We supply bricklaying, paving and tiling crews, who now carry stone to a yard saw and back.
We want a portable wet table saw for masonry and tile, with a diamond blade, that stands beside the work.

1. Volume is about 1,000 a year. Works cost is to be €700 at most, with tooling under €30,000.
2. It takes standard diamond blades, 350 mm with a 25.4 mm bore and 3.2 mm segments. They need a rim speed of 45 to 60 m/s.
3. It cuts through tiles 450 mm long in one pass, and through blocks 350 mm long and 90 mm thick. The work may weigh 35 kg.
4. It can also start a cut in the middle of a slab 70 mm thick.
5. It cuts bevels from 0 to 45 degrees.
6. Bringing blade and work together takes 120 N by hand at most. When the operator lets go, they part by themselves. Expect 40,000 such releases in its life.
7. Both faces of the blade are wetted from at least 25 litres carried on board. Slurry must be easy to drain.
8. It runs from a 230 V, 50 Hz site socket with a 16 A fuse and a 30 mA residual-current device. It must not restart by itself after a power cut.
9. The work lies 800 to 1,050 mm above the ground.
10. One person can move it, ready for use, through a 900 mm doorway.
11. For the van it breaks down without tools to 1,400 x 900 x 700 mm. Dry mass is 90 kg at most.
12. It lives outdoors in water and grit, and must satisfy EN 12418.

The maker will be a medium-sized builder of site machines with sheet-metal, tube, machining, welding and painting shops. It buys castings, forgings, mouldings, springs, plating, electrical gear and catalogue parts.

**Design reasoning**

**Loads: hands and weight, not cutting**

A 2.2 kW motor at 2,800 rpm gives 7.5 N m, which is only 43 N at the rim of a 350 mm blade. Weight and hands size the structure. I take 400 N on the table for the 35 kg of work, and a firm 150 N at the grip. Motor, guard and arm together come to about 35 kg, an estimate.

**Roll the stone under the blade**

Either the work or the motor must travel. An overhead carriage would need a beam more than 800 mm long, for the 450 mm cut plus the blade, and that beam would have to carry the motor and tilt with it. A rolling table runs on rails that the frame supports anyway, so the table moves.

Its travel is 601 mm. At the front stop the fence stands 608 mm ahead of the blade's centre, and at the rear stop 7 mm. The rails are 30 x 30 x 3 steel angle. With 100 N on each roller, 332 mm from the rail screws, the bending moment is 33 N m. On a section modulus of 0.65 cm³ that is 51 MPa. All 400 N on one roller at mid-rail would give 97 N m and 150 MPa. A loaded angle also bows sideways, so a flat tie joins the rails at mid-length.

Two grooved rollers on one rail set the line. Two flat rollers on the other accept errors in rail spacing. Brackets hook under the rails with a 1 mm gap, so the table cannot tip off.

**Blade on the motor shaft**

A belt drive would put only the 90 mm flanges above the work: 175 - 45 - 9 leaves 121 mm. It needs a second spindle, bearings, pulleys and a belt guard. Directly on the shaft, the 132 mm motor leaves 175 - 66 - 9 = 100 mm. The brief asks for 90 mm, so the cheaper drive wins. At 2,800 rpm the rim runs at 51 m/s; a 1,400 rpm motor would give 26 m/s. The motor draws about 12.6 A at 80 per cent efficiency and a power factor of 0.95, within the 16 A fuse.

**The same depth upright and at 45 degrees**

Tilting the table would make the operator hold a wet slab on a slope, so the head tilts instead. The blade passes 9 mm below the table top. To keep that depth, the tilt axis lies 76 mm beside the blade's centre and 8 mm above it. Turning 45 degrees lowers the centre by 51 mm, while the disc's downward reach shrinks from 175 to 124 mm, also 51 mm.

The head turns on a 30 mm stub in two plastic bushes. A hand nut pulls its 8 mm rear plate against a brake lining. A 100 N push at 85 mm gives 8.5 N m, or about 2.1 kN of clamping on the M16 thread. At a friction of 0.35 on a 24.5 mm radius this holds 18 N m dry. The wet grip must be measured, and the lining enlarged if it holds too little. The motor's 14.5 kg, centred 90 mm off the axis, needs 13 N m. Two screws set the end angles.

**A blade that lifts itself**

For cuts begun in mid-slab, the head plunges on a cross pin. It swings 16 degrees, which raises the blade 91 mm. The head's moment is estimated at 77 N m. A counterweight 160 mm behind the pivot would weigh 77 / (0.16 x 9.81) = 49 kg, which breaks the 90 kg limit. A tension spring does the same work.

The spring has a rate of 6.25 N/mm and is stretched 128 mm with the head down: 800 N, or 128 N m at the 160 mm tail. The surplus of 51 N m needs 82 N at the grip, 623 mm from the pivot, plus friction. The spring is hooked on slack, and a long M10 screw then draws it to length and trims the balance.

The tail pin slides in a slotted bar. A screw clamped in the slot sets the depth, and a lever squeezes the bar to lock any height. With all play taken up, the slot's upper end lets a new blade dip 11 mm, into grooves 15 mm deep. A slot 18 mm longer would let it 36 mm lower than set, into the casting. Worn by 9 mm, a blade still cuts through.

On release the spring gives about 30 J over 45 mm, and lifting the head takes 77 x sin 16° = 21 J. Friction aside, some 8 J are left at the top. If the slot's lower end stopped the rise, the lug and gusset welds would take that blow every time. A rubber buffer on the arm, 40 mm across and 30 mm high, lands on the post's head instead, 90 mm behind the pivot. At an assumed 280 N/mm it gives 8 mm and pushes back with 2.2 kN, which bends its bracket, a piece of 100 x 65 x 8 mm angle, to about 160 MPa. The slot runs on 20 mm below the pin to leave room for this.

**Water and slurry**

The tray fills the frame. Filled to the top of the pump, it holds 1.044 x 0.512 x 0.062 m, about 33 litres. A moulded tray over a metre long would use up the tooling money, so it is folded from 1 mm stainless 304 with welded corners. A submerged pump feeds a valve and a Y piece, with one outlet in each half of the guard. A rubber flap and a PVC curtain return the spray, and a tapered plug drains the tray.

**Standing, rolling and loading**

Folding legs need four hinges and latches that work in grit. Four 35 mm square tubes pushed into splayed sockets and held by eye screws need neither. Two of them carry 125 mm wheels, the other two 100 mm castors, each with a pedal that locks wheel and swivel. On plain feet one person would have to lift that end, and the tray would spill: filled to 33 litres once the end is lifted by about 20 mm, with 25 litres at about 50 mm. On castors the saw rolls level. With the legs out, the saw stands on its sockets.

**Processes for 1,000 a year**

- Frame, arm and legs are stock S235 tube and laser-cut plate, welded in jigs and powder coated. At least 10 mm of wall separates the bush seats from the seams.
- Guards, motor bracket and tray are laser cut and folded, with corner reliefs and holes clear of the bends.
- The table is A356 in a sand mould. A pressure die of this size would exceed the tooling limit. The blade slots are deeper than the 6 mm top, so five cross walls hold it together. Draft is 2 degrees, with 2 mm of stock on milled faces.
- Pins, bosses and rollers are turned. The pivot and tail pins are S355. Rails, rollers and blade flanges are zinc plated.
- Grip, flap and plug are compression moulded in EPDM.

**Bought parts**

The main ones are the motor with its arbor, no-volt switch, pump, blade, wheels, castors, rubber buffer, sealed 6200 bearings, plastic bushes, brake lining, clamping lever, hose fittings and fasteners. Earth wires bridge the plastic bushes and the frame's coating.

**Order of assembly**

1. Weld and coat the frame, then screw the tray in from below.
2. Fit the legs, wheels and castors, the rails with their tie, and the pump.
3. Bolt the buffer to the arm and pin the arm to the post. Hang the slack spring, add the slotted bar, then tension the spring with the arm up.
4. Build motor, switch and inner guard onto the head, and slide its stub into the arm.
5. Fit flanges, blade, outer guard, hoses, curtain and cables.
6. Fit rollers and fence to the table, set it on the rails and add the hook brackets. Set the stops.

**Check against the brief**

1. Cost and tooling: not costed, so neither €700 nor €30,000 is shown; quotes and shop times must be added up before release. Stock sections, the sand casting, the direct drive and the folded tray serve them.
2. Blade: met, 25.4 mm seat and 51 m/s, within 45 to 60 m/s.
3. Work: met. A 10 mm tile can be about 525 mm long. There is 100 mm under the motor, and the rubber flap is pushed aside. Rail stress is estimated at 150 MPa with all the load on one roller, against a yield of 235 MPa; sag is to be tested.
4. Mid-slab cuts: met, the blade rises 82 mm above the table, clear of a 70 mm slab.
5. Bevels: met at 0 and 45 degrees, missed in between. The table is slotted only for these two, and at about 22 degrees the blade would reach 24 mm below its top. It needs a trough deeper than that across the blade's whole sweep, filled with a board the blade may cut, and the fence a matching gap, filled likewise; the casting's stiffness must then be worked out again.
6. Effort: 82 N plus friction, to be tested, as is the head's free rise. Parting by themselves: missed for table cuts, where the head is locked down. A spring, damped on the way back, must draw the table to its front stop against the blade's rearward pull of 43 N and the drag of 35 kg of work, yet keep the push within the 120 N. Release life: to be tested.
7. Water: met for volume, about 33 litres against 25. Wetting of both faces and draining of slurry are to be tested.
8. Supply: met by calculation for the running current; starting on the 16 A fuse and earth leakage on the 30 mA device are to be tested. The no-volt switch prevents a restart.
9. Height: met, 935 mm, between 800 and 1,050 mm.
10. Doorway: width met, 842 mm across the axle ends and 862 mm with both castors swung outward, under 900 mm. The saw rolls level, with no end to lift. Whether one person can move it ready for use, and whether the locked castors hold it against the operator's push, is to be tested.
11. Van and mass: met, about 1,180 x 750 x 625 mm with the head locked down, which leaves room beside it for the legs within 1,400 x 900 x 700 mm. Their eye screws turn by hand. As drawn it weighs 81 kg; the parts still missing must stay within the 9 kg left.
12. EN 12418 and outdoor life: to be tested.

Weak spots, all still open:

- The gap under the buffer, up to 29 mm, closes when the head is let go and can pinch a finger. It lies 0.7 m behind the grip, but only 70 mm in front of the height lever, and slackening that lever lets the head go too. A guard must cover the gap. The other hand must hold the grip while the lever is slackened, and a label at the gap must say so.
- The tilt nut's bar can come to rest 79 mm above the table, where it stops thick work longer than about 445 mm. With the head up it can hang as low as 63 mm. A lever that can be reset on its nut, to point upward, must replace it.
- The head may be tilted, or plunged at 45 degrees, only with the table drawn forward. Until the board under point 5 is in, a slip here meets metal.
- Table and arm have about 1 mm of side play between them. The buyer must be asked how true a cut has to be; closer roller grooves and a shimmed pivot would reduce the play.
- Rails and rollers are plated steel and will wear in grit. They need wipers ahead of the rollers and a wear limit for replacement.

The model that follows doesn't yet have the board with its trough and fence gap, nor the table's spring and damper, nor the guard and label at the buffer, the new tilt lever and the wipers. It must not be released before these are drawn in and tested under load, the buffer with its bracket, the head's spring, the lug and gusset welds and the table's spring, damper and front stop over 40,000 releases.

design.py (build123d, millimetres) builds the pieces and their assembly, and ends with product, the parts list, where each made piece names the folder of its shop programs. Its other words: bodies: what moves as one, the first standing still; joins: how the copies of a body hold; joints: a tree, each at 0 in the pose drawn; stops: copies that meet at the end of a range; loops: pins that close a linkage; couples: gears, screws, belts and cables; springs: their two ends; cables: drawn only; order: each copy with the way it comes from, and how far; show: about six seconds of the product at work; along: threaded on before the wire is fixed; bends: pressed aside as the other moves; carries: the load of its use; yearly: how many are made in a year; spec: the ratings, loads, sizes and flows of such a product. Part 1 of 3:

FILE: design.py
"""Wet table saw for masonry and tile. x runs toward the operator, the blade side is -y."""
from math import asin, cos, degrees, radians, sin, tan

from build123d import *


X, Y, Z = Vector(1, 0, 0), Vector(0, 1, 0), Vector(0, 0, 1)
UP = (Align.CENTER, Align.CENTER, Align.MIN)
SIDES = (-1, 1)
EDGE = 0.5  # chamfer on turned pieces

# Frame and legs; tubes are (width, height, wall)
FRAME_L, FRAME_W, FRAME_TOP = 1110, 600, 860
BEAM = (40, 80, 2)
BEAM_W, BEAM_H = BEAM[:2]
OPENING_L, OPENING_W = FRAME_L - 2 * BEAM_W, FRAME_W - 2 * BEAM_W
END_T, END_LIP, END_FOOT = 3, 28, 18
SPLAY = 5
SOCKET, SOCKET_L, EYE_DROP = (40, 40, 2), 125, 113
WELD_NUT_HOLE = 10.5  # takes the collar of a weld nut DIN 929 M8
LEG = (35, 35, 2)
LEG_PLAY = (SOCKET[0] - LEG[0]) / 2 - SOCKET[2]
LEG_L = (FRAME_TOP - END_T) / cos(radians(SPLAY)) + LEG_PLAY * tan(radians(SPLAY))
WHEEL_D, WHEEL_W, WHEEL_ROUND, WHEEL_HUB, WHEEL_BORE, WHEEL_RIM = 125, 32, 10, 40, 12, 99
WHEEL_OUT = LEG[0] / 2 + 0.5 + WHEEL_HUB / 2
AXLE_DROP = LEG_L + (WHEEL_OUT - WHEEL_W / 2 + WHEEL_ROUND) * tan(radians(SPLAY)) - WHEEL_D / 2 + WHEEL_ROUND - WHEEL_ROUND / cos(radians(SPLAY))
WHEEL_LEG_L = AXLE_DROP + 22
AXLE_L, AXLE_THREAD = LEG[0] + WHEEL_HUB + 1, 13
CASTOR_D, CASTOR_H, CASTOR_OFF, CASTOR_STEM, CASTOR_PLATE, CASTOR_PLATE_T = 100, 128, 38, 25, 45, 12
CASTOR_AXLE = (-CASTOR_OFF, 0, CASTOR_D / 2 - CASTOR_H)  # from the castor's mounting face
FRONT_LEG_L = LEG_L - (CASTOR_H + CASTOR_PLATE_T) / cos(radians(SPLAY))

# Tray, pump and rails
TRAY_L, TRAY_W, TRAY_H, TRAY_T = OPENING_L + 16, OPENING_W - 6, 74, 1  # 3 mm clear of the side beams; its ends rise behind the end beams' lips
RIVET_HOLE, RIVET_HEAD = 7, 1  # M5 rivet nuts
TAB_X, TAB_Y, TAB_W, TAB_L = 300, (FRAME_W - BEAM_W) / 2, 36, 58  # four tabs hang the tray under the side beams
FLOOR = FRAME_TOP - BEAM_H - RIVET_HEAD + TRAY_T
DRAIN_X, DRAIN_D = -470, 28
PUMP_AT, PUMP_AXIS, PUMP_NECK, PUMP_BRACKET_T = Vector(397, 172, FLOOR), 31, 30, 2
PUMP_STUD = Vector(50, -12, 0)  # from the pump; a wing nut clamps the bracket here
RAIL_L, RAIL, RAIL_T, RAIL_Y, RAIL_Z = 1020, 30, 3, 210, 855
RAIL_SCREW_X, RAIL_SCREW_IN, RAIL_STOP_H = 487, 17, 45
BRACKET_T, RAIL_SET = 3, 4  # slots let the rails be set true to the blade
TIE_W, TIE_T, TIE_L, TIE_SCREW_Y = 20, 5, 394, 189  # a loaded angle bows outward; the tie holds both rails straight

# Table; its origin is the middle of the top's front edge
TABLE_AT, TABLE_L, TABLE_W, TABLE_H, TABLE_T = Vector(240, 0, 935), 415, 464, 43, 6
CAST_STOCK, DRAFT = 2, 2
FRONT_WALL, RIB, CELLS = 12, 6, 4
FENCE_T, FENCE_UP, FENCE_SCREWS, FENCE_SCREW_Z = 5, 20, (-180, -74, 74, 180), -21
ROLLER_X, ROLLER_D, ROLLER_W, ROLLER_RIM, SPACER_L = (-355, -45), 38, 17, 46, 10
BEARING_D, BEARING_W, CIRCLIP_D, CIRCLIP_T = 30, 9, 31.4, 1.2  # bearing 6200 and circlip DIN 472
TRACK_Y, ROLLER_Z = RAIL_Y - RAIL_T / 2, RAIL_Z + RAIL + ROLLER_D / 2 - TABLE_AT.Z
WEB_Y, WEB_T = TRACK_Y - BEARING_W / 2 - SPACER_L, 8
PAD_D, PAD_Z = 12, -16  # milled seats on the cast webs
LOCK_X, LOCK_W, LOCK_SCREW_PITCH, LOCK_SCREW_Z, LOCK_PIN_Z = -175, 50, 28, -27, 870
HOOK_GAP, HOOK_L = 1, 8  # under the rail
LOCK_OUT, PLUNGER_BOSS_L, PLUNGER_THREAD, PLUNGER_TRAVEL = RAIL_Y + 2 + BRACKET_T, 11.5, 15, 4
TABLE_REAR = TABLE_AT.X - TABLE_L + (TABLE_AT.Z + CAST_STOCK - RAIL_Z - RAIL_STOP_H) * tan(radians(DRAFT))
FEED = (-RAIL_L / 2 - TABLE_REAR, RAIL_L / 2 - TABLE_AT.X - FENCE_T)
RAIL_PIN_AT = (TABLE_AT.X + LOCK_X + FEED[1], 0, LOCK_PIN_Z - RAIL_Z)
GUIDE_Y, GUIDE_L, GUIDE_W, GUIDE_H, GUIDE_HOOK, GUIDE_SLOT = -159, 258, 35, 30, 15, 6
GUIDE_MID, GUIDE_LOW, GUIDE_CORNER, KNOB_Z = -108, 11, 10, 10
GUIDE_SKEW = Plane((GUIDE_HOOK - GUIDE_L + GUIDE_CORNER / 2, (GUIDE_W - GUIDE_CORNER) / 2, 0), x_dir=X - Y, z_dir=Z)  # the hook for the 45 degree setting
GUIDE_SLOPE = ((35, GUIDE_LOW), (60, 21), (86, GUIDE_H))
GUIDE_NOSE = ((35, 9), (70, GUIDE_W / 2))

# Post and arm
POST = (80, 50, 3)
POST_X, POST_Y = -455, FRAME_W / 2 + POST[1] / 2
POST_HEAD_X, POST_HEAD_L, POST_HEAD_Z = -557, 160, 1115
POST_L = POST_HEAD_Z - POST[0] / 2 - (FRAME_TOP - BEAM_H)
CLIP_Z, POST_CLIPS, CORD_CLIP_D = 1000, (-11, 11), 8
PIVOT, PIVOT_D, BOSS_D, BOSS_L = Vector(-430, 0, 1120), 25, 48, 64
PIVOT_THREAD, BUSH_D, BUSH_L, BUSH_FLANGE, BUSH_T = 28, 28, 21.5, 35, 1.5
ARM, ARM_X, ARM_L, ARM_Y, ARM_Z = (80, 40, 3), -610, 210, 265, 1125
ARM_NEAR, ARM_FAR = ARM_Y - ARM[1] / 2, ARM_Y + ARM[1] / 2
COLLAR_L = POST_Y - BOSS_L / 2 - BUSH_T - 0.2 - ARM_FAR
JOURNAL_L = BOSS_L + 2 * BUSH_T + 0.4
ARM_PLATE_L, ARM_PLATE_T = 94, 6
CROSS_X, CROSS_Y, CAP_T = -428, -48, 4
CROSS_L = ARM_NEAR - CAP_T - CROSS_Y
ARM_CLIP_AT = Vector(CROSS_X + POST[1] / 2, 200, 1098)  # a clip keeps cord and earth bond above the work; its hole vents the cross beam for welding
TAIL, TAIL_D, TAIL_THREAD, LIFT = PIVOT - X * 160, 20, 32, 16
HINGE, LUG_T = Vector(TAIL.X, 0, 756), 8  # high enough for the saw to stand on its sockets with the legs out
BAR_Y, BAR_W, BAR_T, BAR_L, BAR_SLOT, BAR_HEEL = 324, 36, 6, 438, 12.5, 16
BAR_PLAY, TAIL_COLLAR, TAIL_GROOVE, DEPTH_STOP_D, DEPTH_STOP_T = 0.4, 22, 16, 28, 4
JAW_D, JAW_T = 35, 5  # the height lock's thick washers
DEPTH_STOP = TAIL + Z * (JAW_D + DEPTH_STOP_D) / 2
LUG_Y = BAR_Y + BAR_T + BAR_PLAY
BUFFER_X, BUFFER_D, BUFFER_H, BUFFER_STUD = -520, 40, 30, 23  # x where it lands on the post's head
BUFFER_ANGLE, BUFFER_BRACKET_L, BUFFER_ROOM = (100, 65, 8), 46, 20  # stock angle; room in the bar's slot for the buffer's travel
HINGE_D, HINGE_JOURNAL, HINGE_FLATS, HINGE_FLATS_L, HINGE_L, HINGE_THREAD = 24, 18, 16, 28, 39, 26

# Spring: 6.25 N/mm, 800 N with the head down and 520 N with it up; a screw inside the coils draws its lower hook down
SPRING_Y, SPRING_D, SPRING_WIRE, SPRING_COILS, SPRING_FREE, SPRING_L = 292, 60, 6.5, 19, 224, 352
SPRING_TO = TAIL + (0, SPRING_Y, (TAIL_GROOVE + SPRING_WIRE) / 2)
SPRING_FROM = SPRING_TO - Z * SPRING_L
HOOK_SEAT = SPRING_WIRE + 1
SPOOL_D, SPOOL_GROOVE, SPOOL_ENDS, TENSION_OFF, TENSION_L = 20, 14, (-6.5, 19), 10, 160  # along the spool, from the hook
TENSION_Y = SPRING_Y + TENSION_OFF

# Curtain
HANGER_AT, HANGER_D, HANGER_R, HANGER_THREAD = Vector(-555, ARM_FAR + 12, 1142), 10, 15, 74
HANGER_SLEEVE = (16, 2.5)  # diameter and wall; keeps the nuts from crushing the arm
ROD = Vector(-43, 0, -23)
HANGER_PATH = [Vector(), -Y * 98, ROD - Y * 124, ROD - Y * 452, ROD + (0, -470, -12), ROD + (0, -486, -12)]
CURTAIN_Y, CURTAIN_W, CURTAIN_T, CURTAIN_LEAN = -146, 298, 1.5, 26.5
SLEEVE_R = HANGER_D / 2  # the rod's cranked end keeps the sleeve on
CURTAIN_L = (HANGER_AT.Z + ROD.Z + SLEEVE_R * sin(radians(CURTAIN_LEAN)) - FLOOR) / cos(radians(CURTAIN_LEAN))

# Tilt joint
TILT, MITRE = Vector(-387, 31, 1109), 45  # placed so that the blade dips as deep at 45 degrees as upright
STUB_D, TILT_SLEEVE_D, TILT_SLEEVE_L, TILT_T, LINING_T = 30, 56, 73, 8, 2
TILT_BUSH_D, TILT_BUSH_L, TILT_BUSH_FLANGE, TILT_BUSH_T, TILT_BUSH_SUNK = 34, 26, 42, 2, (10, 2.5)  # sunk at the rear and at the front
TILT_BACK = TILT - X * (LINING_T + TILT_SLEEVE_L)
STUB_L, STUB_NOSE, STUB_THREAD, TILT_NUT_BORE = LINING_T + TILT_SLEEVE_L - 2, 6, 20, 22
STUB_CLIP_D, STUB_CLIP_T = 28.6, 1.5  # circlip DIN 471
STUB_CLIP_Z = LINING_T + TILT_SLEEVE_L - TILT_BUSH_SUNK[0] + TILT_BUSH_T + 0.5
GUSSET_L, GUSSET_HOLE = 135, (29, 20)
TILT_NUT_D, TILT_NUT_L, TOMMY_AT, TOMMY_D, TOMMY_L, TOMMY_LEAN = 40, 43, 33, 12, 190, 26
STOP_L, STOP_W, STOP_HOLE, STOP_SCREW_L, MITRE_SCREW_L = 60, 25, 47, 35, 20
UPRIGHT_STOP, MITRE_STOP = (109, POST[0] / 2), (-63, -23)  # tip of one screw and crown of the other, (y, z) from the tilt axis

# Head
BLADE_AT, BLADE_D, BLADE_T, SEGMENTS, SEGMENT_T = Vector(-103, -45, 1101), 350, 2.2, 24, 3.2
ARBOR_D, FLANGE_D, FLANGE_RELIEF, INNER_FLANGE_L, OUTER_FLANGE_L = 25.4, 90, 66, 22, 10  # standard 25.4 blade seat and its flanges
ARBOR_L = INNER_FLANGE_L + BLADE_T + OUTER_FLANGE_L - 3
SPANNER_D, SPANNER_Z, FLANGE_HUB = 5, 16, 45  # holes for a pin spanner DIN 1810 B
KEY_W, KEY_L, KEY_SUNK, KEYWAY = 5, 18, 3, 2.3  # the saw motor's own 5 mm keyway
SHOULDER = BLADE_AT + Y * (BLADE_T / 2 + INNER_FLANGE_L)
MOTOR_H, MOTOR_D, MOTOR_L, MOTOR_NOSE, FOOT_T = 90, 132, 286, 84, 10
MOTOR_BOLTS = [(BLADE_AT.X + side * 88, y) for side in SIDES for y in (58, 183)]
DECK_X, DECK_Y, DECK_T, DECK_H = (TILT.X + TILT_T, 14), (-15, 270), 3, 45
DECK_Z = BLADE_AT.Z + MOTOR_H + DECK_T
GUARD_BOLTS, GUARD_BOLT_Z = (-295, -200, -15), 1165
SWITCH_AT, SWITCH_L, SWITCH_W, SWITCH_H, SWITCH_FOOT = Vector(-91, 147, DECK_Z), 78, 84, 116, 35
BUTTON_Z, SWITCH_ENTRIES, CLINCH_HOLE = 82, (48, 93), 5.4
SWITCH_SCREWS = [(i * (SWITCH_L / 2 - 7), j * (SWITCH_W / 2 - 7)) for i in SIDES for j in SIDES]
GROMMETS, GROMMET_D = [Vector(-262, y, DECK_Z) for y in (95, 130)], 20
HANDLE_D, HANDLE_WALL, HANDLE_R, HANDLE_RISE, HANDLE_REACH, HANDLE_W = 25, 2, 45, 18.5, 230, 146
HANDLE_AT = Vector(-25, 12, DECK_Z + HANDLE_D / 2)
HANDLE_KNEE = (X * HANDLE_REACH).rotate(Axis.Y, -HANDLE_RISE)
HANDLE_PATH = [-X * 90, Vector(), HANDLE_KNEE, HANDLE_KNEE + Y * HANDLE_W]
GRIP_L, GRIP_WALL = 100, 2.5

# Guard; points are (forward, up) from the blade's centre
GUARD_T, GUARD_DEEP, GUARD_LIP, GUARD_BULGE = 2, 51, 15, 30
GUARD_RIM = [(-233, -13), (-233, 118), (-114, 223), (110, 223), (231, 80), (231, 5)]
GUARD_FOLD, GUARD_CHIN = (67, -14), (-3, -52)
GUARD_GAP = GUARD_T + 1
SHORT_STUDS, LONG_STUD = [(-65, 203), (100, 201), (208, 70)], (-212, 108)
STUD_D, STUD_THREAD = 10, GUARD_T + 7.5
GLAND_AT, GLAND_HOLE = (137, 39), 20.6  # PG13.5
FLAP_X = GUARD_RIM[0][0] + GUARD_GAP + GUARD_T
FLAP_TOP, FLAP_H, FLAP_T, FLAP_STRIP, FLAP_SCREWS = -20, 76, 3, 20, (22, 58)
PIPE_Y, VALVE_X, FORK_X, FORK_ANGLE = -31, -175, -30, 35
HOSE_D, HOSE_BORE = 12, 8
CLIP_W, CLIP_T, CLIP_LINER, CLIP_REACH, GUARD_CLIPS = 12, 0.8, 1.5, 13.5, (-196, -125, -52)
CLIP_BAND, CLIP_EAR = CLIP_T + CLIP_LINER, 2 * CLIP_T + 0.2
GUARD_TOP = BLADE_AT.Z + GUARD_RIM[2][1] - GUARD_GAP
PIPE_Z = GUARD_TOP + CLIP_BAND + HOSE_D / 2


# ---------------------------------------------------------------- features

def at(point, way, x=None):
    """A place whose z axis points the given way."""
    return Plane(point, x_dir=x, z_dir=way).location


def box_tube(section, length):
    width, height, wall = section
    with BuildSketch() as ring:
        RectangleRounded(width, height, 2 * wall)
        RectangleRounded(width - 2 * wall, height - 2 * wall, wall, mode=Mode.SUBTRACT)
    extrude(ring.sketch, length)


def plate(plane, points, thickness, mode=Mode.ADD):
    with BuildSketch(plane) as outline:
        Polygon(*points, align=None)
    extrude(outline.sketch, thickness, dir=plane.z_dir, mode=mode)


def corners(x0, y0, x1, y1):
    return [(x0, y0), (x0, y1), (x1, y1), (x1, y0)]


def rod(point, way, d, length, mode=Mode.ADD):
    add(Solid.make_cylinder(d / 2, length, Plane(point, z_dir=way)), mode=mode)


def hole(point, way, d, depth):
    rod(point, way, d, depth, Mode.SUBTRACT)


def hexagon(z, across, height):
    with BuildSketch(Plane.XY.offset(z)) as outline:
        RegularPolygon(across / 2, 6, major_radius=False)
    extrude(outline.sketch, height)


def spin(points, mode=Mode.ADD):
    """Revolves (radius, z) points about z."""
    with BuildSketch(Plane.XZ) as half:
        Polygon(*points, align=None)
    revolve(half.sketch, Axis.Z, mode=mode)


def ring(bore, d, length):
    r, R = bore / 2, d / 2
    spin([(r, EDGE), (r + EDGE, 0), (R - EDGE, 0), (R, EDGE), (R, length - EDGE), (R - EDGE, length), (r + EDGE, length), (r, length - EDGE)])


def stud_end(z, d, pitch, length):
    """Profile of a threaded end on a shoulder at z, with its relief and lead-in."""
    root, relief = d / 2 - 0.75 * pitch, 2 * pitch
    return [(root, z), (root, z + relief), (d / 2, z + relief), (d / 2, z + length - 0.75 * pitch), (root, z + length), (0, z + length)]


def fold(sheet, a, b, t, angle, radius=None):
    """Bends the sheet along its edge a-b, outward to the left. Returns the plane in which it goes on."""
    a, b, radius = sheet.from_local_coords(a), sheet.from_local_coords(b), radius or t
    axis = Axis(a + sheet.z_dir * (t + radius), b - a) if angle > 0 else Axis(a - sheet.z_dir * radius, a - b)
    revolve(Face(Wire.make_polygon([a, b, b + sheet.z_dir * t, a + sheet.z_dir * t])), axis, abs(angle))
    a, b, above = (Vector(Vertex(p).rotate(axis, abs(angle))) for p in (a, b, a + sheet.z_dir))
    return Plane(a, x_dir=b - a, z_dir=above - a)


def flange(sheet, a, b, t, angle, length, radius=None, wider=0):
    """A fold with a straight flange. Returns the plane at the flange's far edge."""
    leg = fold(sheet, a, b, t, angle, radius)
    plate(leg, corners(-wider, 0, (Vector(b) - Vector(a)).length + wider, length), t)
    return leg.shift_origin(leg.from_local_coords((0, length)))


def walls(sheet, rim, t, angle, length):
    """Flanges along an open rim, with a relief at the root of each corner."""
    for a, b in zip(rim, rim[1:]):
        relief = (b - a).normalized() * t / 2
        flange(sheet, a + relief, b - relief, t, angle, length, wider=0.7 * t)


def inset(rim, gap):
    """An open, clockwise rim, moved inward."""
    ways = [(Vector(b) - Vector(a)).normalized().cross(Z) for a, b in zip(rim, rim[1:])]
    return [Vector(p) + (m + n) * gap / (1 + m.dot(n)) for p, m, n in zip(rim, ways[:1] + ways, ways + ways[-1:])]


def bent(points, radius, d, bore=0):
    with BuildLine() as path:
        FilletPolyline(*points, radius=radius)
    with BuildSketch(Plane(points[0], z_dir=points[1] - points[0])) as section:
        Circle(d / 2)
        if bore:
            Circle(bore / 2, mode=Mode.SUBTRACT)
    sweep(section.sketch, path.line)


def level(z):
    """A plane that is level when the leg is splayed."""
    return Plane((0, 0, z), z_dir=Z.rotate(Axis.X, SPLAY))


# ---------------------------------------------------------------- frame

def make_side_beam():
    with BuildPart() as beam:
        box_tube(BEAM, OPENING_L)
        for side in SIDES:
            hole((0, -BEAM_H / 2, OPENING_L / 2 + side * TAB_X), Y, RIVET_HOLE, BEAM[2])
    return beam.part


def make_end_beam():
    """A channel whose top flange runs on to cap both sockets. Its inner lip carries the rail brackets and drips into the tray."""
    t, half, inner, lip = END_T, FRAME_W / 2, OPENING_W / 2, TRAY_W / 2 - 5
    top, deep = Plane.XY.offset(-t), BEAM_H - 4 * t
    spread = tan(radians(SPLAY))
    with BuildPart() as beam:
        end = [(-2 * t, inner - t), (-3 * t, inner - t), (-3 * t, inner), (0, inner), (0, half), (-BEAM_W, half)]
        end += [(-BEAM_W, lip + t), (3 * t - BEAM_W, lip + t), (3 * t - BEAM_W, lip), (2 * t - BEAM_W, lip)]
        plate(top, end + [(x, -y) for x, y in reversed(end)], t)
        flange(top, (2 * t - BEAM_W, -lip), (2 * t - BEAM_W, lip), t, -90, END_LIP - 2 * t)
        web = fold(top, (-2 * t, inner - t), (-2 * t, t - inner), t, -90)
        web = web.shift_origin(web.from_local_coords((inner - t, 0)))
        foot = inner + (deep + t) * spread - 0.1
        end = [(inner - t, 0), (inner - t, t), (foot - (deep - t) * spread, t), (foot, deep)]
        plate(web, end + [(-x, y) for x, y in reversed(end)], t)
        flange(web, (-foot, deep), (foot, deep), t, -90, END_FOOT - 2 * t)
    return beam.part


def make_socket():
    with BuildPart() as socket:
        box_tube(SOCKET, -SOCKET_L)
        box_tube(SOCKET, 5)
        split(bisect_by=level(0), keep=Keep.BOTTOM)
        hole((0, 0, -EYE_DROP), -Y, WELD_NUT_HOLE, SOCKET[1])
    return socket.part


def make_front_leg():
    with BuildPart() as leg:
        box_tube(LEG, -FRONT_LEG_L - 5)
        box_tube(LEG, 5)
        split(bisect_by=level(0), keep=Keep.BOTTOM)
        split(bisect_by=level(-FRONT_LEG_L), keep=Keep.TOP)
    return leg.part


def make_castor_plate():
    """Closes the front leg's foot, level with the ground."""
    half = CASTOR_PLATE / 2
    with BuildPart() as foot:
        plate(Plane.XY, corners(-half, -half, half, half), CASTOR_PLATE_T)
        hole((0, 0, 0), Z, 12, CASTOR_PLATE_T)  # M12
    return foot.part

def make_wheel_leg():
    with BuildPart() as leg:
        box_tube(LEG, -WHEEL_LEG_L)
        box_tube(LEG, 5)
        split(bisect_by=level(0), keep=Keep.BOTTOM)
        hole((0, -LEG[1], -AXLE_DROP), Y, WHEEL_BORE, 2 * LEG[1])
    return leg.part


def make_axle():
    r = WHEEL_BORE / 2 - 0.1
    with BuildPart() as axle:
        spin([(0, -4), (9, -4), (10, -3), (10, 0), (r, 0), (r, AXLE_L - EDGE), (r - EDGE, AXLE_L)] + stud_end(AXLE_L, 8, 1.25, AXLE_THREAD))
    return axle.part


def make_tray():
    t = TRAY_T
    rim = corners(2 * t - TRAY_L / 2, 2 * t - TRAY_W / 2, TRAY_L / 2 - 2 * t, TRAY_W / 2 - 2 * t)
    with BuildPart() as tray:
        plate(Plane.XY, rim, t)
        for a, b in zip(rim, rim[1:] + rim):  # the corner seams and their reliefs are welded tight, drawn open
            flange(Plane.XY, a, b, t, 90, TRAY_H - 2 * t, wider=t - 0.15)
        hole((DRAIN_X, 0, 0), Z, DRAIN_D, t)
    return tray.part


def make_tray_tab():
    """Origin: at its screw; y points under the tray."""
    with BuildPart() as tab:
        with BuildSketch():
            with Locations((0, TAB_L / 2 - 12)):
                RectangleRounded(TAB_W, TAB_L, 4)
            SlotCenterToCenter(5, 6, rotation=90, mode=Mode.SUBTRACT)
        extrude(amount=BRACKET_T)
    return tab.part


def make_drain_plug():
    """A hollow taper, wedged in the drain."""
    r = DRAIN_D / 2 + 0.6
    with BuildPart() as plug:
        bead = [(r - 0.5, -5), (r + 0.25, -2.5), (r, -1), (r, 1)]  # springs out under the floor
        spin([(0, -14), (r - 1.4, -14), *bead, (r + 1.8, 18), (r - 3.2, 18), (r - 5.9, -9), (0, -9)])
    return plug.part


def make_rail_bracket():
    t, half = BRACKET_T, 23
    top = Plane.XY.offset(-t)
    with BuildPart() as bracket:
        plate(top, corners(-43, -half, -2 * t, half), t)
        flange(top, (-2 * t, half), (-2 * t, -half), t, -90, 15)
        with BuildSketch():
            with Locations((RAIL_SCREW_X - OPENING_L / 2, 0)):
                SlotCenterToCenter(RAIL_SET, 9.5, rotation=90)
        extrude(amount=-t, mode=Mode.SUBTRACT)
    return bracket.part

def make_pump_bracket():
    """Its foot is slotted, so that it slides out from under the rail with the pump."""
    t, half, tall, toe = PUMP_BRACKET_T, 30, 52, PUMP_STUD.X + 12
    with BuildPart() as bracket:
        plate(Plane.XY, [(-half, -22), (-half, -t), (half, -t), (half, -2 * t), (toe, -2 * t), (toe, -22)], t)
        flange(Plane.XY, (-half, -t), (half, -t), t, 90, tall - 2 * t)
        with BuildSketch(Plane.XZ):
            with Locations((0, tall)):
                SlotCenterToCenter(2 * (tall - PUMP_AXIS), PUMP_NECK + 0.4, rotation=90)
        extrude(amount=-t, mode=Mode.SUBTRACT)
        with BuildSketch():
            with Locations((PUMP_STUD.X, 0)):
                SlotCenterToCenter(-2 * PUMP_STUD.Y, 7, rotation=90)
        extrude(amount=t, mode=Mode.SUBTRACT)
        fillet(bracket.edges().filter_by(Axis.Y).group_by(Axis.Z)[-1], 3)
    return bracket.part


def make_rail():
    with BuildPart() as rail:
        section = [(0, 0), (RAIL, 0), (RAIL, RAIL_T), (RAIL_T, RAIL_T), (RAIL_T, RAIL), (0, RAIL)]
        plate(Plane.YZ.offset(-RAIL_L / 2), section, RAIL_L)
        for side in SIDES:
            hole((side * RAIL_SCREW_X, RAIL_SCREW_IN, 0), Z, 9, RAIL_T)
        hole((0, RAIL_Y - TIE_SCREW_Y, 0), Z, 6.6, RAIL_T)
        hole(RAIL_PIN_AT, Y, 8, RAIL_T)  # takes the transport pin
    return rail.part


def make_rail_tie():
    with BuildPart() as tie:
        Box(TIE_W, TIE_T, TIE_L)
        for side in SIDES:
            hole((0, -TIE_T / 2, side * TIE_SCREW_Y), Y, 6, TIE_T)  # M6
    return tie.part


def make_rail_stop():
    with BuildPart() as stop:
        plate(Plane.XY, corners(-RAIL / 2, 0, RAIL / 2, RAIL_STOP_H), RAIL_T)
        fillet(stop.edges().filter_by(Axis.Z).group_by(Axis.Y)[-1], 2)
        hole((0, RAIL_STOP_H - 14, 0), Z, 5, RAIL_T)
    return stop.part


def make_post():
    z = CLIP_Z - FRAME_TOP + BEAM_H
    with BuildPart() as post:
        box_tube(POST, POST_L)
        for side, x in zip(SIDES, POST_CLIPS):
            hole((x + side * CLIP_REACH, 0, z), -Y, RIVET_HOLE, POST[1])
        hole((0, 0, z), -X, RIVET_HOLE, POST[0])
    return post.part


def make_post_head():
    with BuildPart() as head:
        box_tube(POST, POST_HEAD_L)
        hole((PIVOT.Z - POST_HEAD_Z, -POST[1], PIVOT.X - POST_HEAD_X), Y, BOSS_D + 0.2, 2 * POST[1])
    return head.part


def make_pivot_boss():
    with BuildPart() as boss:
        ring(BUSH_D, BOSS_D, BOSS_L)
    return boss.part


def make_bar_lug():
    """Reaches down from the post, round the leg's eye screw."""
    reach, rise, half = POST_X - POST[0] / 2 - HINGE.X, FRAME_TOP - BEAM_H + 10 - HINGE.Z, BAR_W / 2
    with BuildPart() as lug:
        plate(Plane.XY, [(-half, -BAR_HEEL), (-half, rise - 16), (50, rise + 60), (reach, rise + 60), (reach, rise), (half + 24, rise), (half, rise - 24), (half, -BAR_HEEL)], LUG_T)
        fillet([e for e in lug.edges().filter_by(Axis.Z) if e.center().X < reach - 1], 12)
        hole((0, 0, 0), Z, 12.5, LUG_T)
    return lug.part


# ---------------------------------------------------------------- table

MITRE_Y = TILT.Y + (TILT.Z - TABLE_AT.Z) * tan(radians(MITRE)) + (BLADE_AT.Y - TILT.Y) / cos(radians(MITRE))
MITRE_W, MITRE_DEEP = 10, 20  # across and along the tilted blade
GROOVES = [(-184, 10, 3), (BLADE_AT.Y, 6, 15), (194, 6, 3)]  # y, width, depth
DRAIN_SLOTS, DRAIN_SLOT = (-354, -256, -158, -60), (-182, 6, 12, 70)  # through the near groove: x; y, width, depth, length
CLAMP_X, CLAMP_RELIEF = (DRAIN_SLOTS[0] - DRAIN_SLOT[3] / 2, DRAIN_SLOTS[-1] + DRAIN_SLOT[3] / 2), 9  # flutes in the near web pass the M5 screws that hold the casting for milling
PADS = [(ROLLER_X[0] - 10, ROLLER_X[1] + 10, side * (WEB_Y + PAD_D / 2)) for side in SIDES]
PADS += [(x - 12, x + 12, side * (WEB_Y - WEB_T - PAD_D / 2)) for side in SIDES for x in ROLLER_X]


def make_table_casting():
    """A plate on two webs and five cross walls, with stock on the top, the front and the webs."""
    under, deep = Plane.XY.offset(-TABLE_T), TABLE_H - TABLE_T
    lean = deep * tan(radians(DRAFT))
    rear, front = RIB + 2 * lean - TABLE_L, -FRONT_WALL
    pitch, stock = (front - rear + RIB) / CELLS, CAST_STOCK + lean
    with BuildPart() as casting:
        with BuildSketch(Plane.XY.offset(CAST_STOCK)):
            Polygon(*corners(-TABLE_L, -TABLE_W / 2, stock, TABLE_W / 2), align=None)
        extrude(amount=-TABLE_H - CAST_STOCK, taper=DRAFT)
        with BuildSketch(under) as cells:
            with Locations(((rear + front) / 2, 0)):
                with GridLocations(pitch, 0, CELLS, 1):
                    RectangleRounded(pitch - RIB, 2 * (WEB_Y - WEB_T - stock), 4)
                with GridLocations(0, 2 * (WEB_Y + stock) + 60, 1, 2):
                    RectangleRounded(front - rear, 60, 4)
        extrude(cells.sketch, -deep, taper=-DRAFT, mode=Mode.SUBTRACT)
        with BuildSketch(under) as ledges:
            with GridLocations(0, TABLE_W + 30, 1, 2):
                Rectangle(3 * TABLE_L, 60)
        extrude(ledges.sketch, -deep, taper=-DRAFT, mode=Mode.SUBTRACT)
        roots = [e for f in casting.faces().filter_by(under).group_by(Axis.Z)[1] for e in f.edges()]
        fillet([e for e in roots if abs(e.center().Y) < WEB_Y + stock + 4], 3)
        with BuildSketch(under) as flutes:
            with Locations(*[(x, DRAIN_SLOT[0]) for x in CLAMP_X]):
                Circle(CLAMP_RELIEF / 2)
        extrude(flutes.sketch, -deep, taper=-DRAFT, mode=Mode.SUBTRACT)
    return casting.part


def make_table():
    with BuildPart() as table:
        add(make_table_casting())
        split(bisect_by=Plane.XY, keep=Keep.BOTTOM)
        split(bisect_by=Plane.YZ, keep=Keep.BOTTOM)
        with BuildSketch(Plane.XY.offset(PAD_Z)):
            for x0, x1, y in PADS:
                with Locations(((x0 + x1) / 2, y)):
                    SlotCenterToCenter(x1 - x0, PAD_D)
        extrude(amount=-TABLE_H, mode=Mode.SUBTRACT)
        for y, width, depth in GROOVES:
            plate(Plane.XY, corners(-TABLE_L, y - width / 2, 0, y + width / 2), -depth, Mode.SUBTRACT)
        with BuildSketch(Plane.YZ):
            with Locations(Location((MITRE_Y, 0), MITRE)):
                Rectangle(MITRE_W, 2 * MITRE_DEEP)
        extrude(amount=-TABLE_L, mode=Mode.SUBTRACT)
        y, width, depth, length = DRAIN_SLOT
        with BuildSketch():
            with Locations(*[(x, y) for x in DRAIN_SLOTS]):
                SlotCenterToCenter(length, width)
        extrude(amount=-depth, mode=Mode.SUBTRACT)
        for side in SIDES:
            for x in ROLLER_X:
                hole((x, side * WEB_Y, ROLLER_Z), -Y * side, 10.2, WEB_T)
            for k in SIDES:
                hole((LOCK_X + k * LOCK_SCREW_PITCH / 2, side * WEB_Y, LOCK_SCREW_Z), -Y * side, 6, 2 * WEB_T)  # M6
        for y in FENCE_SCREWS:
            hole((0, y, FENCE_SCREW_Z), -X, 6, 2 * FRONT_WALL)  # M6
    return table.part


def make_fence():
    with BuildPart() as fence:
        with BuildSketch() as outline:
            Polygon(*corners(-TABLE_W / 2, -TABLE_H, TABLE_W / 2, FENCE_UP), align=None)
            fillet(outline.vertices(), 2)
            with Locations((BLADE_AT.Y, FENCE_UP)):
                Rectangle(8, 2 * (FENCE_UP + 15), mode=Mode.SUBTRACT)
            with Locations(Location((MITRE_Y, 0), MITRE)):
                half = MITRE_W / 2
                Polygon((-half, -MITRE_DEEP), (half, -MITRE_DEEP), (half, 3), (half + 30, 33), (-half, 40), align=None, mode=Mode.SUBTRACT)
            with Locations(*[(y, FENCE_SCREW_Z) for y in FENCE_SCREWS]):
                Circle(3.3, mode=Mode.SUBTRACT)
        extrude(amount=FENCE_T)
    return fence.part


def roller(d):
    """The blank of a roller; its bearing sits between a shoulder and a circlip."""
    ring(BEARING_D - 4, d, ROLLER_W)
    seat, r = (ROLLER_W - BEARING_W) / 2, BEARING_D / 2 - 0.01  # N7 seat for a 6200
    spin([(0, seat), (r, seat), (r, ROLLER_W - EDGE), (r + EDGE, ROLLER_W), (0, ROLLER_W)], Mode.SUBTRACT)
    hole((0, 0, seat + BEARING_W), Z, CIRCLIP_D, CIRCLIP_T + 0.1)


def make_guide_roller():
    half = RAIL_T / 2 + 0.3
    with BuildPart() as wheel:
        roller(ROLLER_RIM)
        spin(corners(ROLLER_D / 2, ROLLER_W / 2 - half, ROLLER_RIM, ROLLER_W / 2 + half), Mode.SUBTRACT)
    return wheel.part


def make_flat_roller():
    with BuildPart() as wheel:
        roller(ROLLER_D)
    return wheel.part


def make_roller_spacer():
    with BuildPart() as spacer:
        ring(10.2, 16, SPACER_L)
    return spacer.part


def make_lock_bracket():
    """Steps over the rail and hooks under it. Origin: between its screws, z away from the web."""
    t, a, b = BRACKET_T, (0, 0), (LOCK_W, 0)
    over, under = RAIL_Z + RAIL + 4, RAIL_Z - HOOK_GAP
    screws = TABLE_AT.Z + LOCK_SCREW_Z
    knee = over + 2 * t - screws
    with BuildPart() as bracket:
        plate(Plane.XY, corners(-LOCK_W / 2, knee, LOCK_W / 2, 8), t)
        step = flange(Plane.XY, (LOCK_W / 2, knee), (-LOCK_W / 2, knee), t, 90, LOCK_OUT - WEB_Y - 4 * t)
        side = flange(step, a, b, t, -90, over - under - 2 * t)
        flange(side, a, b, t, -90, HOOK_L)
        for k in SIDES:
            hole((k * LOCK_SCREW_PITCH / 2, 0, 0), Z, 6.6, t)
        hole((0, LOCK_PIN_Z - screws, LOCK_OUT - WEB_Y), -Z, 9, t)
    return bracket.part


def make_plunger_boss():
    with BuildPart() as boss:
        spin([(4, 0), (7, 0), (7, PLUNGER_BOSS_L - EDGE), (7 - EDGE, PLUNGER_BOSS_L), (4, PLUNGER_BOSS_L)])  # M8 x 1
    return boss.part


def make_rip_guide():
    """Either end hooks over the fence and takes the knob: the front at 90 degrees, the rear at 45. Origin: on the table, at the fence."""
    rear, half = GUIDE_HOOK - GUIDE_L, GUIDE_W / 2
    (tip, tip_y), (root, _) = GUIDE_NOSE
    with BuildPart() as guide:
        plate(Plane.XY, corners(rear, -half, GUIDE_HOOK, half), GUIDE_H)
        chamfer(guide.edges().filter_by(Axis.Z).group_by(Axis.X)[0], GUIDE_CORNER)
        dip = [(GUIDE_MID - x, z) for x, z in reversed(GUIDE_SLOPE)] + [(GUIDE_MID + x, z) for x, z in GUIDE_SLOPE]
        plate(Plane.XZ.offset(-half), dip, GUIDE_W, Mode.SUBTRACT)
        for side in SIDES:
            flank = [(-root, half), (-tip, tip_y), (tip, tip_y), (root, half)]
            plate(Plane.XY.offset(GUIDE_LOW), [(GUIDE_MID + x, side * y) for x, y in flank], GUIDE_H, Mode.SUBTRACT)
        plate(Plane.XY, corners(0, -half, GUIDE_SLOT, half), FENCE_UP + 0.5, Mode.SUBTRACT)
        hole((GUIDE_HOOK, 0, KNOB_Z), -X, 6, GUIDE_HOOK - GUIDE_SLOT)  # M6
        plate(GUIDE_SKEW, corners(GUIDE_HOOK - GUIDE_SLOT, -GUIDE_W, GUIDE_HOOK, GUIDE_W), FENCE_UP + 0.5, Mode.SUBTRACT)
        hole(GUIDE_SKEW.origin + Z * KNOB_Z, GUIDE_SKEW.x_dir, 6, GUIDE_HOOK - GUIDE_SLOT)  # M6
    return guide.part


# ---------------------------------------------------------------- arm

ARM_HOLES = [(PIVOT, PIVOT_D), (TAIL, TAIL_D), (HANGER_AT, HANGER_SLEEVE[0] + 0.2)]


def make_arm_beam():
    with BuildPart() as beam:
        box_tube(ARM, ARM_L)
        for point, d in ARM_HOLES:
            hole((point.Z - ARM_Z, -ARM[1], point.X - ARM_X), Y, d, 2 * ARM[1])
    return beam.part


def make_arm_plate():
    half = ARM[0] / 2 - 4
    with BuildPart() as doubler:
        plate(Plane.XY, corners(0, -half, ARM_PLATE_L, half), ARM_PLATE_T)
        fillet(doubler.edges().filter_by(Axis.Z), 2)
        for point, d in ((TAIL, TAIL_D), (HANGER_AT, HANGER_D)):
            hole((point.X - ARM_X, point.Z - ARM_Z, 0), Z, d + 0.6, ARM_PLATE_T)
    return doubler.part


def make_buffer_bracket():
    """Origin: in the buffer's striking face."""
    tall, wide, t = BUFFER_ANGLE
    near, top = ARM_FAR - POST_Y, BUFFER_H + t
    with BuildPart() as bracket:
        section = [(near, top), (near + wide, top), (near + wide, top - t), (near + t, top - t), (near + t, top - tall), (near, top - tall)]
        plate(Plane.YZ.offset(-BUFFER_BRACKET_L / 2), section, BUFFER_BRACKET_L)
        hole((0, 0, BUFFER_H), Z, 9, t)
    return bracket.part


def make_hanger_sleeve():
    d, wall = HANGER_SLEEVE
    with BuildPart() as sleeve:
        spin(corners(d / 2 - wall, 0, d / 2, ARM[1]))
    return sleeve.part


def make_cross_beam():
    with BuildPart() as beam:
        box_tube(POST, CROSS_L)
        hole((0, -POST[1], TILT.Y - CROSS_Y), Y, TILT_SLEEVE_D + 0.2, 2 * POST[1])
        hole((ARM_CLIP_AT.Z - TILT.Z, 0, ARM_CLIP_AT.Y - CROSS_Y), Y, RIVET_HOLE, POST[1])
    return beam.part


def make_cross_cap():
    """One closes each end of the cross beam; the near one's nose shields the mitre stop."""
    x, z, nose = POST[1] / 2, POST[0] / 2, TILT.X - CROSS_X - 2
    with BuildPart() as cap:
        plate(Plane.XY, [(-x, -z), (-x, z), (nose, z), (nose, 6), (x, 6), (x, -z)], CAP_T)
        fillet(cap.edges().filter_by(Axis.Z), 3)
    return cap.part


def make_tilt_sleeve():
    r, (rear, front) = TILT_BUSH_FLANGE / 2 + 0.5, TILT_BUSH_SUNK
    with BuildPart() as sleeve:
        ring(TILT_BUSH_D, TILT_SLEEVE_D, TILT_SLEEVE_L)  # H7 seats for the bushes
        for z, floor, lead in ((0, rear, EDGE), (TILT_SLEEVE_L, TILT_SLEEVE_L - front, -EDGE)):
            spin([(0, z), (r, z), (r, floor), (TILT_BUSH_D / 2 + EDGE, floor), (TILT_BUSH_D / 2, floor + lead), (0, floor + lead)], Mode.SUBTRACT)
    return sleeve.part


def make_pivot_pin():
    r, shank, end = PIVOT_D / 2 - 0.02, PIVOT_D / 2 - 0.1, COLLAR_L + JOURNAL_L
    with BuildPart() as pin:
        spin([(0, -ARM[1]), (shank - 1, -ARM[1]), (shank, 1 - ARM[1]), (shank, 0), (18, 0), (18, COLLAR_L), (r, COLLAR_L), (r, end - 1), (r - 1, end), (8, end), (8, end + 2)] + stud_end(end + 2, 16, 2, PIVOT_THREAD - 2))
    return pin.part


def make_tail_pin():
    """The spring hangs in its round groove; its shoulder backs the height lock."""
    r, R, back, end = TAIL_D / 2 - 0.1, TAIL_COLLAR / 2, -ARM[1] - ARM_PLATE_T - 3, BAR_Y - JAW_T - ARM_FAR
    hook = SPRING_Y - ARM_FAR
    with BuildPart() as pin:
        spin([(0, back), (r - 1, back), (r, back + 1), (r, 0), (R, 0), (R, end - EDGE), (R - EDGE, end), (6, end), (6, end + TAIL_THREAD - 1.3), (4.7, end + TAIL_THREAD), (0, end + TAIL_THREAD)])
        with Locations((0, 0, hook)):
            Torus((TAIL_GROOVE + HOOK_SEAT) / 2, HOOK_SEAT / 2, mode=Mode.SUBTRACT)
    return pin.part


def make_stop_lug():
    with BuildPart() as lug:
        plate(Plane.XY, corners(0, -STOP_W / 2, STOP_L, STOP_W / 2), LUG_T)
        fillet(lug.edges().filter_by(Axis.Z).group_by(Axis.X)[-1], 6)
        hole((STOP_HOLE, 0, 0), Z, 8, LUG_T)  # M8
    return lug.part


def make_lock_bar():
    raised = PIVOT + (TAIL - PIVOT).rotate(Axis.Y, -LIFT)
    low = (raised - HINGE).length + (BAR_SLOT - 12) / 2 - BUFFER_ROOM
    high = DEPTH_STOP.Z - HINGE.Z - 1  # the depth screw can't go so high that a new blade meets the table
    with BuildPart() as bar:
        with BuildSketch() as outline:
            Polygon(*corners(-BAR_HEEL, -BAR_W / 2, BAR_L, BAR_W / 2), align=None)
            fillet(outline.vertices(), 10)
            Circle(HINGE_JOURNAL / 2 + 0.25, mode=Mode.SUBTRACT)
            with Locations(((low + high) / 2, 0)):
                SlotCenterToCenter(high - low, BAR_SLOT, mode=Mode.SUBTRACT)
        extrude(amount=BAR_T)
    return bar.part

def make_spring():
    r, neck = (SPRING_D - SPRING_WIRE) / 2, SPRING_D - 1.6 * SPRING_WIRE
    with BuildPart() as spring:
        spin(corners(r - SPRING_WIRE / 2, neck, SPRING_D / 2, SPRING_L - neck))  # coils
        with Locations(*[Location((0, 0, z), (90, 0, 0)) for z in (r, SPRING_L - r)]):
            Torus(r, SPRING_WIRE / 2)  # hooks
        for z, length in ((r, neck - r + 1), (SPRING_L - r, r - neck - 1)):
            plate(Plane.XY.offset(z), corners(r - SPRING_WIRE / 2 + 0.5, -2, r + 2, 2), length)  # necks
        Box(2 * SPRING_D, 2 * SPRING_D, SPRING_L, align=UP, mode=Mode.INTERSECT)  # the length is taken to the wire's centre
    return spring.part


def make_spring_spool():
    """The tension screw's nut. Origin: in the groove for the spring's lower hook."""
    R, (near, far) = SPOOL_D / 2, SPOOL_ENDS
    with BuildPart() as spool:
        spin([(0, near), (R - EDGE, near), (R, near + EDGE), (R, far - EDGE), (R - EDGE, far), (0, far)])
        spin(corners(SPOOL_GROOVE / 2, -HOOK_SEAT / 2, R, HOOK_SEAT / 2), Mode.SUBTRACT)
        hole((-R, 0, TENSION_OFF), X, 10, SPOOL_D)  # M10
    return spool.part


def make_hinge_blank():
    R, journal, step = HINGE_D / 2, HINGE_JOURNAL / 2, -BAR_T - 2 * BAR_PLAY
    with BuildPart() as pin:
        stud = [(6, 0), (6, HINGE_THREAD - 1.3), (4.7, HINGE_THREAD), (0, HINGE_THREAD)]  # M12
        spin([(0, -HINGE_L), (R - EDGE, -HINGE_L), (R, EDGE - HINGE_L), (R, step), (journal, step), (journal, 0), *stud])
    return pin.part


def make_hinge_pin():
    """Origin: on the lug. The lock bar turns on its journal, and the tension screw passes through its flats."""
    R = HINGE_D / 2
    with BuildPart() as pin:
        add(make_hinge_blank())
        for side in SIDES:
            plate(Plane.XY.offset(-HINGE_L), corners(side * HINGE_FLATS / 2, -R, side * R, R), HINGE_FLATS_L, Mode.SUBTRACT)
        hole((-R, 0, TENSION_Y - LUG_Y), X, 10.5, HINGE_D)
    return pin.part


def make_hanger():
    with BuildPart() as hanger:
        bent(HANGER_PATH, HANGER_R, HANGER_D)
    return hanger.part


def make_curtain():
    """Origin: on the hanger's axis, y up the sheet."""
    t, w, tuck = CURTAIN_T, CURTAIN_W, 50  # the sleeve's lap is heat-welded to the back, drawn lying against it
    face = Plane.XY.offset(SLEEVE_R)
    slant = (SLEEVE_R * (1 + cos(radians(tuck))) - 2 * t * (1 - cos(radians(tuck))) - 0.2) / sin(radians(tuck))
    with BuildPart() as curtain:
        plate(face, corners(0, -CURTAIN_L, w, 0), t)
        loop = flange(face, (0, 0), (w, 0), t, -180 - tuck, slant, SLEEVE_R)
        flange(loop, (0, 0), (w, 0), t, tuck, 20)
        flange(face, (0, -CURTAIN_L), (0, 0), t, 60, 12, 2 * t)
        flange(face, (w, 0), (w, -CURTAIN_L), t, 72, 45, 2 * t)
    return curtain.part

# ---------------------------------------------------------------- head

def make_tilt_plate():
    """The motor bracket's rear wall; its ear lands on the mitre stop."""
    near, far = (y - TILT.Y for y in DECK_Y)
    top, heel = DECK_Z - TILT.Z, 35
    ear = [(Vector(MITRE_STOP) + X * dx).rotate(Axis.Z, -MITRE) for dx in (25, -12)]
    with BuildPart() as wall:
        plate(Plane.XY, [(-heel, -heel), *ear, ear[1] + Y * 12, (near, top - 15), (near, top), (far, top), (far, top - DECK_H), (heel, -heel)], TILT_T)
        fillet(wall.edges().filter_by(Axis.Z), 4)
        hole((0, 0, 0), Z, STUB_D + 0.2, TILT_T)
    return wall.part


def make_tilt_stub():
    """Turns in two greased bushes; a circlip keeps the head on when the tilt nut is off."""
    r, nose, end = STUB_D / 2 - 0.02, -TILT_T - STUB_NOSE, STUB_L
    with BuildPart() as stub:
        spin([(0, nose), (r - 1, nose), (r, nose + 1), (r, end - 1), (r - 1, end)] + stud_end(end, 16, 2, STUB_THREAD))
        spin(corners(STUB_CLIP_D / 2, STUB_CLIP_Z, STUB_D, STUB_CLIP_Z + STUB_CLIP_T + 0.1), Mode.SUBTRACT)
    return stub.part


def make_gusset():
    """Ties the stub's nose to the motor bracket. Origin: on the tilt axis, at the plate's front face."""
    r, top = STUB_D / 2, DECK_Z - DECK_T - TILT.Z
    with BuildPart() as gusset:
        plate(Plane.XY, [(STUB_NOSE, -r), (STUB_NOSE, r), (0, r + STUB_NOSE), (0, top), (GUSSET_L, top), (GUSSET_L, top - 20), (STUB_NOSE + 20, -r)], DECK_T)
        hole(GUSSET_HOLE, Z, GROMMET_D, DECK_T)
    return gusset.part


def make_tilt_nut():
    r = TILT_NUT_D / 2
    with BuildPart() as nut:
        spin([(8, 0), (r - 1, 0), (r, 1), (r, TILT_NUT_L - 2), (r - 2, TILT_NUT_L), (0, TILT_NUT_L), (0, TILT_NUT_BORE + 2.5), (7, TILT_NUT_BORE), (8, TILT_NUT_BORE)])  # M16
        hole((-r, 0, TOMMY_AT), X, TOMMY_D + 0.2, TILT_NUT_D)
    return nut.part


def make_tommy_bar():
    with BuildPart() as bar:
        Cylinder(TOMMY_D / 2, TOMMY_L)
        chamfer(bar.edges().filter_by(GeomType.CIRCLE), 1)
        for side in SIDES:
            spin(corners(TOMMY_D / 2 - 1, side * (TOMMY_L / 2 - 11), TOMMY_D, side * (TOMMY_L / 2 - 8)), Mode.SUBTRACT)
    return bar.part


def make_motor_bracket():
    """Origin: on the top face, over the product's origin."""
    t, top = DECK_T, Plane.XY.offset(-DECK_T)
    rim = corners(DECK_X[0], DECK_Y[0] + 2 * t, DECK_X[1] - 2 * t, DECK_Y[1] - 2 * t)
    with BuildPart() as bracket:
        plate(top, rim, t)
        for a, b in zip(rim[1:], rim[2:] + rim):
            flange(top, a, b, t, -90, DECK_H - 2 * t)
        with BuildSketch():
            with Locations(*MOTOR_BOLTS):
                Circle(4.5)
            with Locations(*[(point.X, point.Y) for point in GROMMETS]):
                Circle(GROMMET_D / 2)
            with Locations(*[(SWITCH_AT.X + x, SWITCH_AT.Y + y) for x, y in SWITCH_SCREWS]):
                Circle(CLINCH_HOLE / 2)
        extrude(amount=-t, mode=Mode.SUBTRACT)
        for x in GUARD_BOLTS:
            hole((x, DECK_Y[0], GUARD_BOLT_Z - DECK_Z), Y, 9, t)
    return bracket.part


def make_handle():
    with BuildPart() as handle:
        bent(HANDLE_PATH, HANDLE_R, HANDLE_D, HANDLE_D - 2 * HANDLE_WALL)
    return handle.part


def make_grip():
    r = HANDLE_D / 2 - 0.6  # stretched onto the handle
    with BuildPart() as grip:
        spin([(r, 0), (r + GRIP_WALL, 0), (r + GRIP_WALL, GRIP_L + 3), (0, GRIP_L + 3), (0, GRIP_L), (r, GRIP_L)])
        fillet(grip.edges().group_by(Axis.Z)[-1], 3)
    return grip.part


def make_inner_guard():
    t, deep = GUARD_T, GUARD_DEEP - 2 * GUARD_T - 2.5
    rim = inset(GUARD_RIM, GUARD_GAP + 2 * t)
    with BuildPart() as guard:
        plate(Plane.XY, rim + [Vector(GUARD_FOLD), Vector(0, GUARD_FOLD[1])], t)
        walls(Plane.XY, rim, t, 90, deep)
        # the rear wall runs on downward as a strip that holds the flap
        rear, wide = Plane((FLAP_X - t, FLAP_TOP, 0), x_dir=Y, z_dir=X), GUARD_DEEP + GUARD_BULGE - t
        plate(rear, [(-FLAP_STRIP, 2 * t + 3), (-FLAP_STRIP, wide), (0, wide), (0, deep + 2 * t), (10, deep + 2 * t), (10, 2 * t + 3)], t)
        flange(rear, (-FLAP_STRIP, wide), (0, wide), t, 90, 22)
        for z in FLAP_SCREWS:
            hole((FLAP_X, FLAP_TOP - FLAP_STRIP / 2, z), -X, 5.5, t)
        hole((0, 0, 0), Z, MOTOR_NOSE + 3, t)
        hole(GLAND_AT, Z, GLAND_HOLE, t)
        for point in SHORT_STUDS + [LONG_STUD]:
            hole(point, Z, 7.5, t)
        for x in GUARD_BOLTS:
            hole((x - BLADE_AT.X, GUARD_BOLT_Z - BLADE_AT.Z), Z, 9, t)
        for x in GUARD_CLIPS:
            hole((x - BLADE_AT.X, GUARD_TOP - BLADE_AT.Z, DECK_Y[0] - PIPE_Y + CLIP_REACH), -Y, 5.5, t)
    return guard.part


def make_outer_guard():
    """Steps out along a slanted band, to clear the blade nut."""
    t, rim = GUARD_T, inset(GUARD_RIM, 2 * GUARD_T)
    top, low, back = rim[2], Vector(GUARD_FOLD), 12
    down = (low - top).normalized()
    length, rise = (low - top).length, (GUARD_BULGE - 3 * t * (1 - cos(radians(45)))) / sin(radians(45))
    with BuildPart() as guard:
        plate(Plane.XY, rim[2:] + [low], t)
        walls(Plane.XY, [top + X * 20] + rim[3:], t, -90, GUARD_LIP - 2 * t)
        band = fold(Plane.XY, low, top, t, 45)
        plate(band, [(0, 0), (-back / 2, rise), (length - 3, rise), (length, 0)], t)
        bulge = fold(band, (-back / 2, rise), (length - 3, rise), t, -45)
        chin, heel, knee, crest = (bulge.to_local_coords(Vector(p) + Z * GUARD_BULGE) for p in (GUARD_CHIN, *rim[:3]))
        lip_end = knee + (crest - knee) * (knee.Y - 12) / (knee.Y - crest.Y)
        with BuildSketch(bulge) as rear:
            Polygon((0, 0), chin, heel, knee, lip_end, (length - 3 + back / 2, 0), align=None)
            fillet(rear.vertices().sort_by_distance(chin)[0], 40)
        extrude(amount=t)
        walls(bulge, [heel, knee, lip_end], t, -90, GUARD_LIP + GUARD_BULGE - 2 * t)
        # the slanted lip runs on over the band and shuts the guard's top against fingers and spray
        slope, root, edge = Vector(GUARD_RIM[1]) - Vector(GUARD_RIM[2]), GUARD_BULGE - t, t - GUARD_LIP
        roof = Plane(GUARD_RIM[2], x_dir=slope, z_dir=slope.cross(Z))
        plate(roof, [(t, edge), (t, t), (root, root), (slope.length / 2, root), (slope.length / 2, edge)], -t)
        hole(GLAND_AT, Z, GLAND_HOLE, t)
    return guard.part


def guard_stud(length):
    """Its M6 end has no relief, which the guard's wall could drop into."""
    tip = length + STUD_THREAD
    with BuildPart() as stud:
        spin([(0, 0), (STUD_D / 2 - EDGE, 0), (STUD_D / 2, EDGE), (STUD_D / 2, length), (3, length), (3, tip - 0.75), (2.25, tip), (0, tip)])
    return stud.part


def make_short_stud():
    return guard_stud(GUARD_DEEP - GUARD_T)


def make_long_stud():
    return guard_stud(GUARD_DEEP - GUARD_T + GUARD_BULGE)


def make_flap():
    t, wide, lip = FLAP_T, GUARD_DEEP + GUARD_BULGE, 21
    with BuildPart() as flap:
        with BuildSketch(Plane.YZ) as section:
            Polygon((6, 0), (wide, 0), (wide, lip), (wide - t, lip), (wide - t, t), (6, t), align=None)
            fillet(section.vertices().sort_by_distance((wide, 0))[0], t)
            fillet(section.vertices().sort_by_distance((wide - t, t))[0], 1)
        extrude(amount=-FLAP_H)
        for y in FLAP_SCREWS:
            hole((-FLAP_STRIP / 2, y), Z, 5.5, t)
    return flap.part
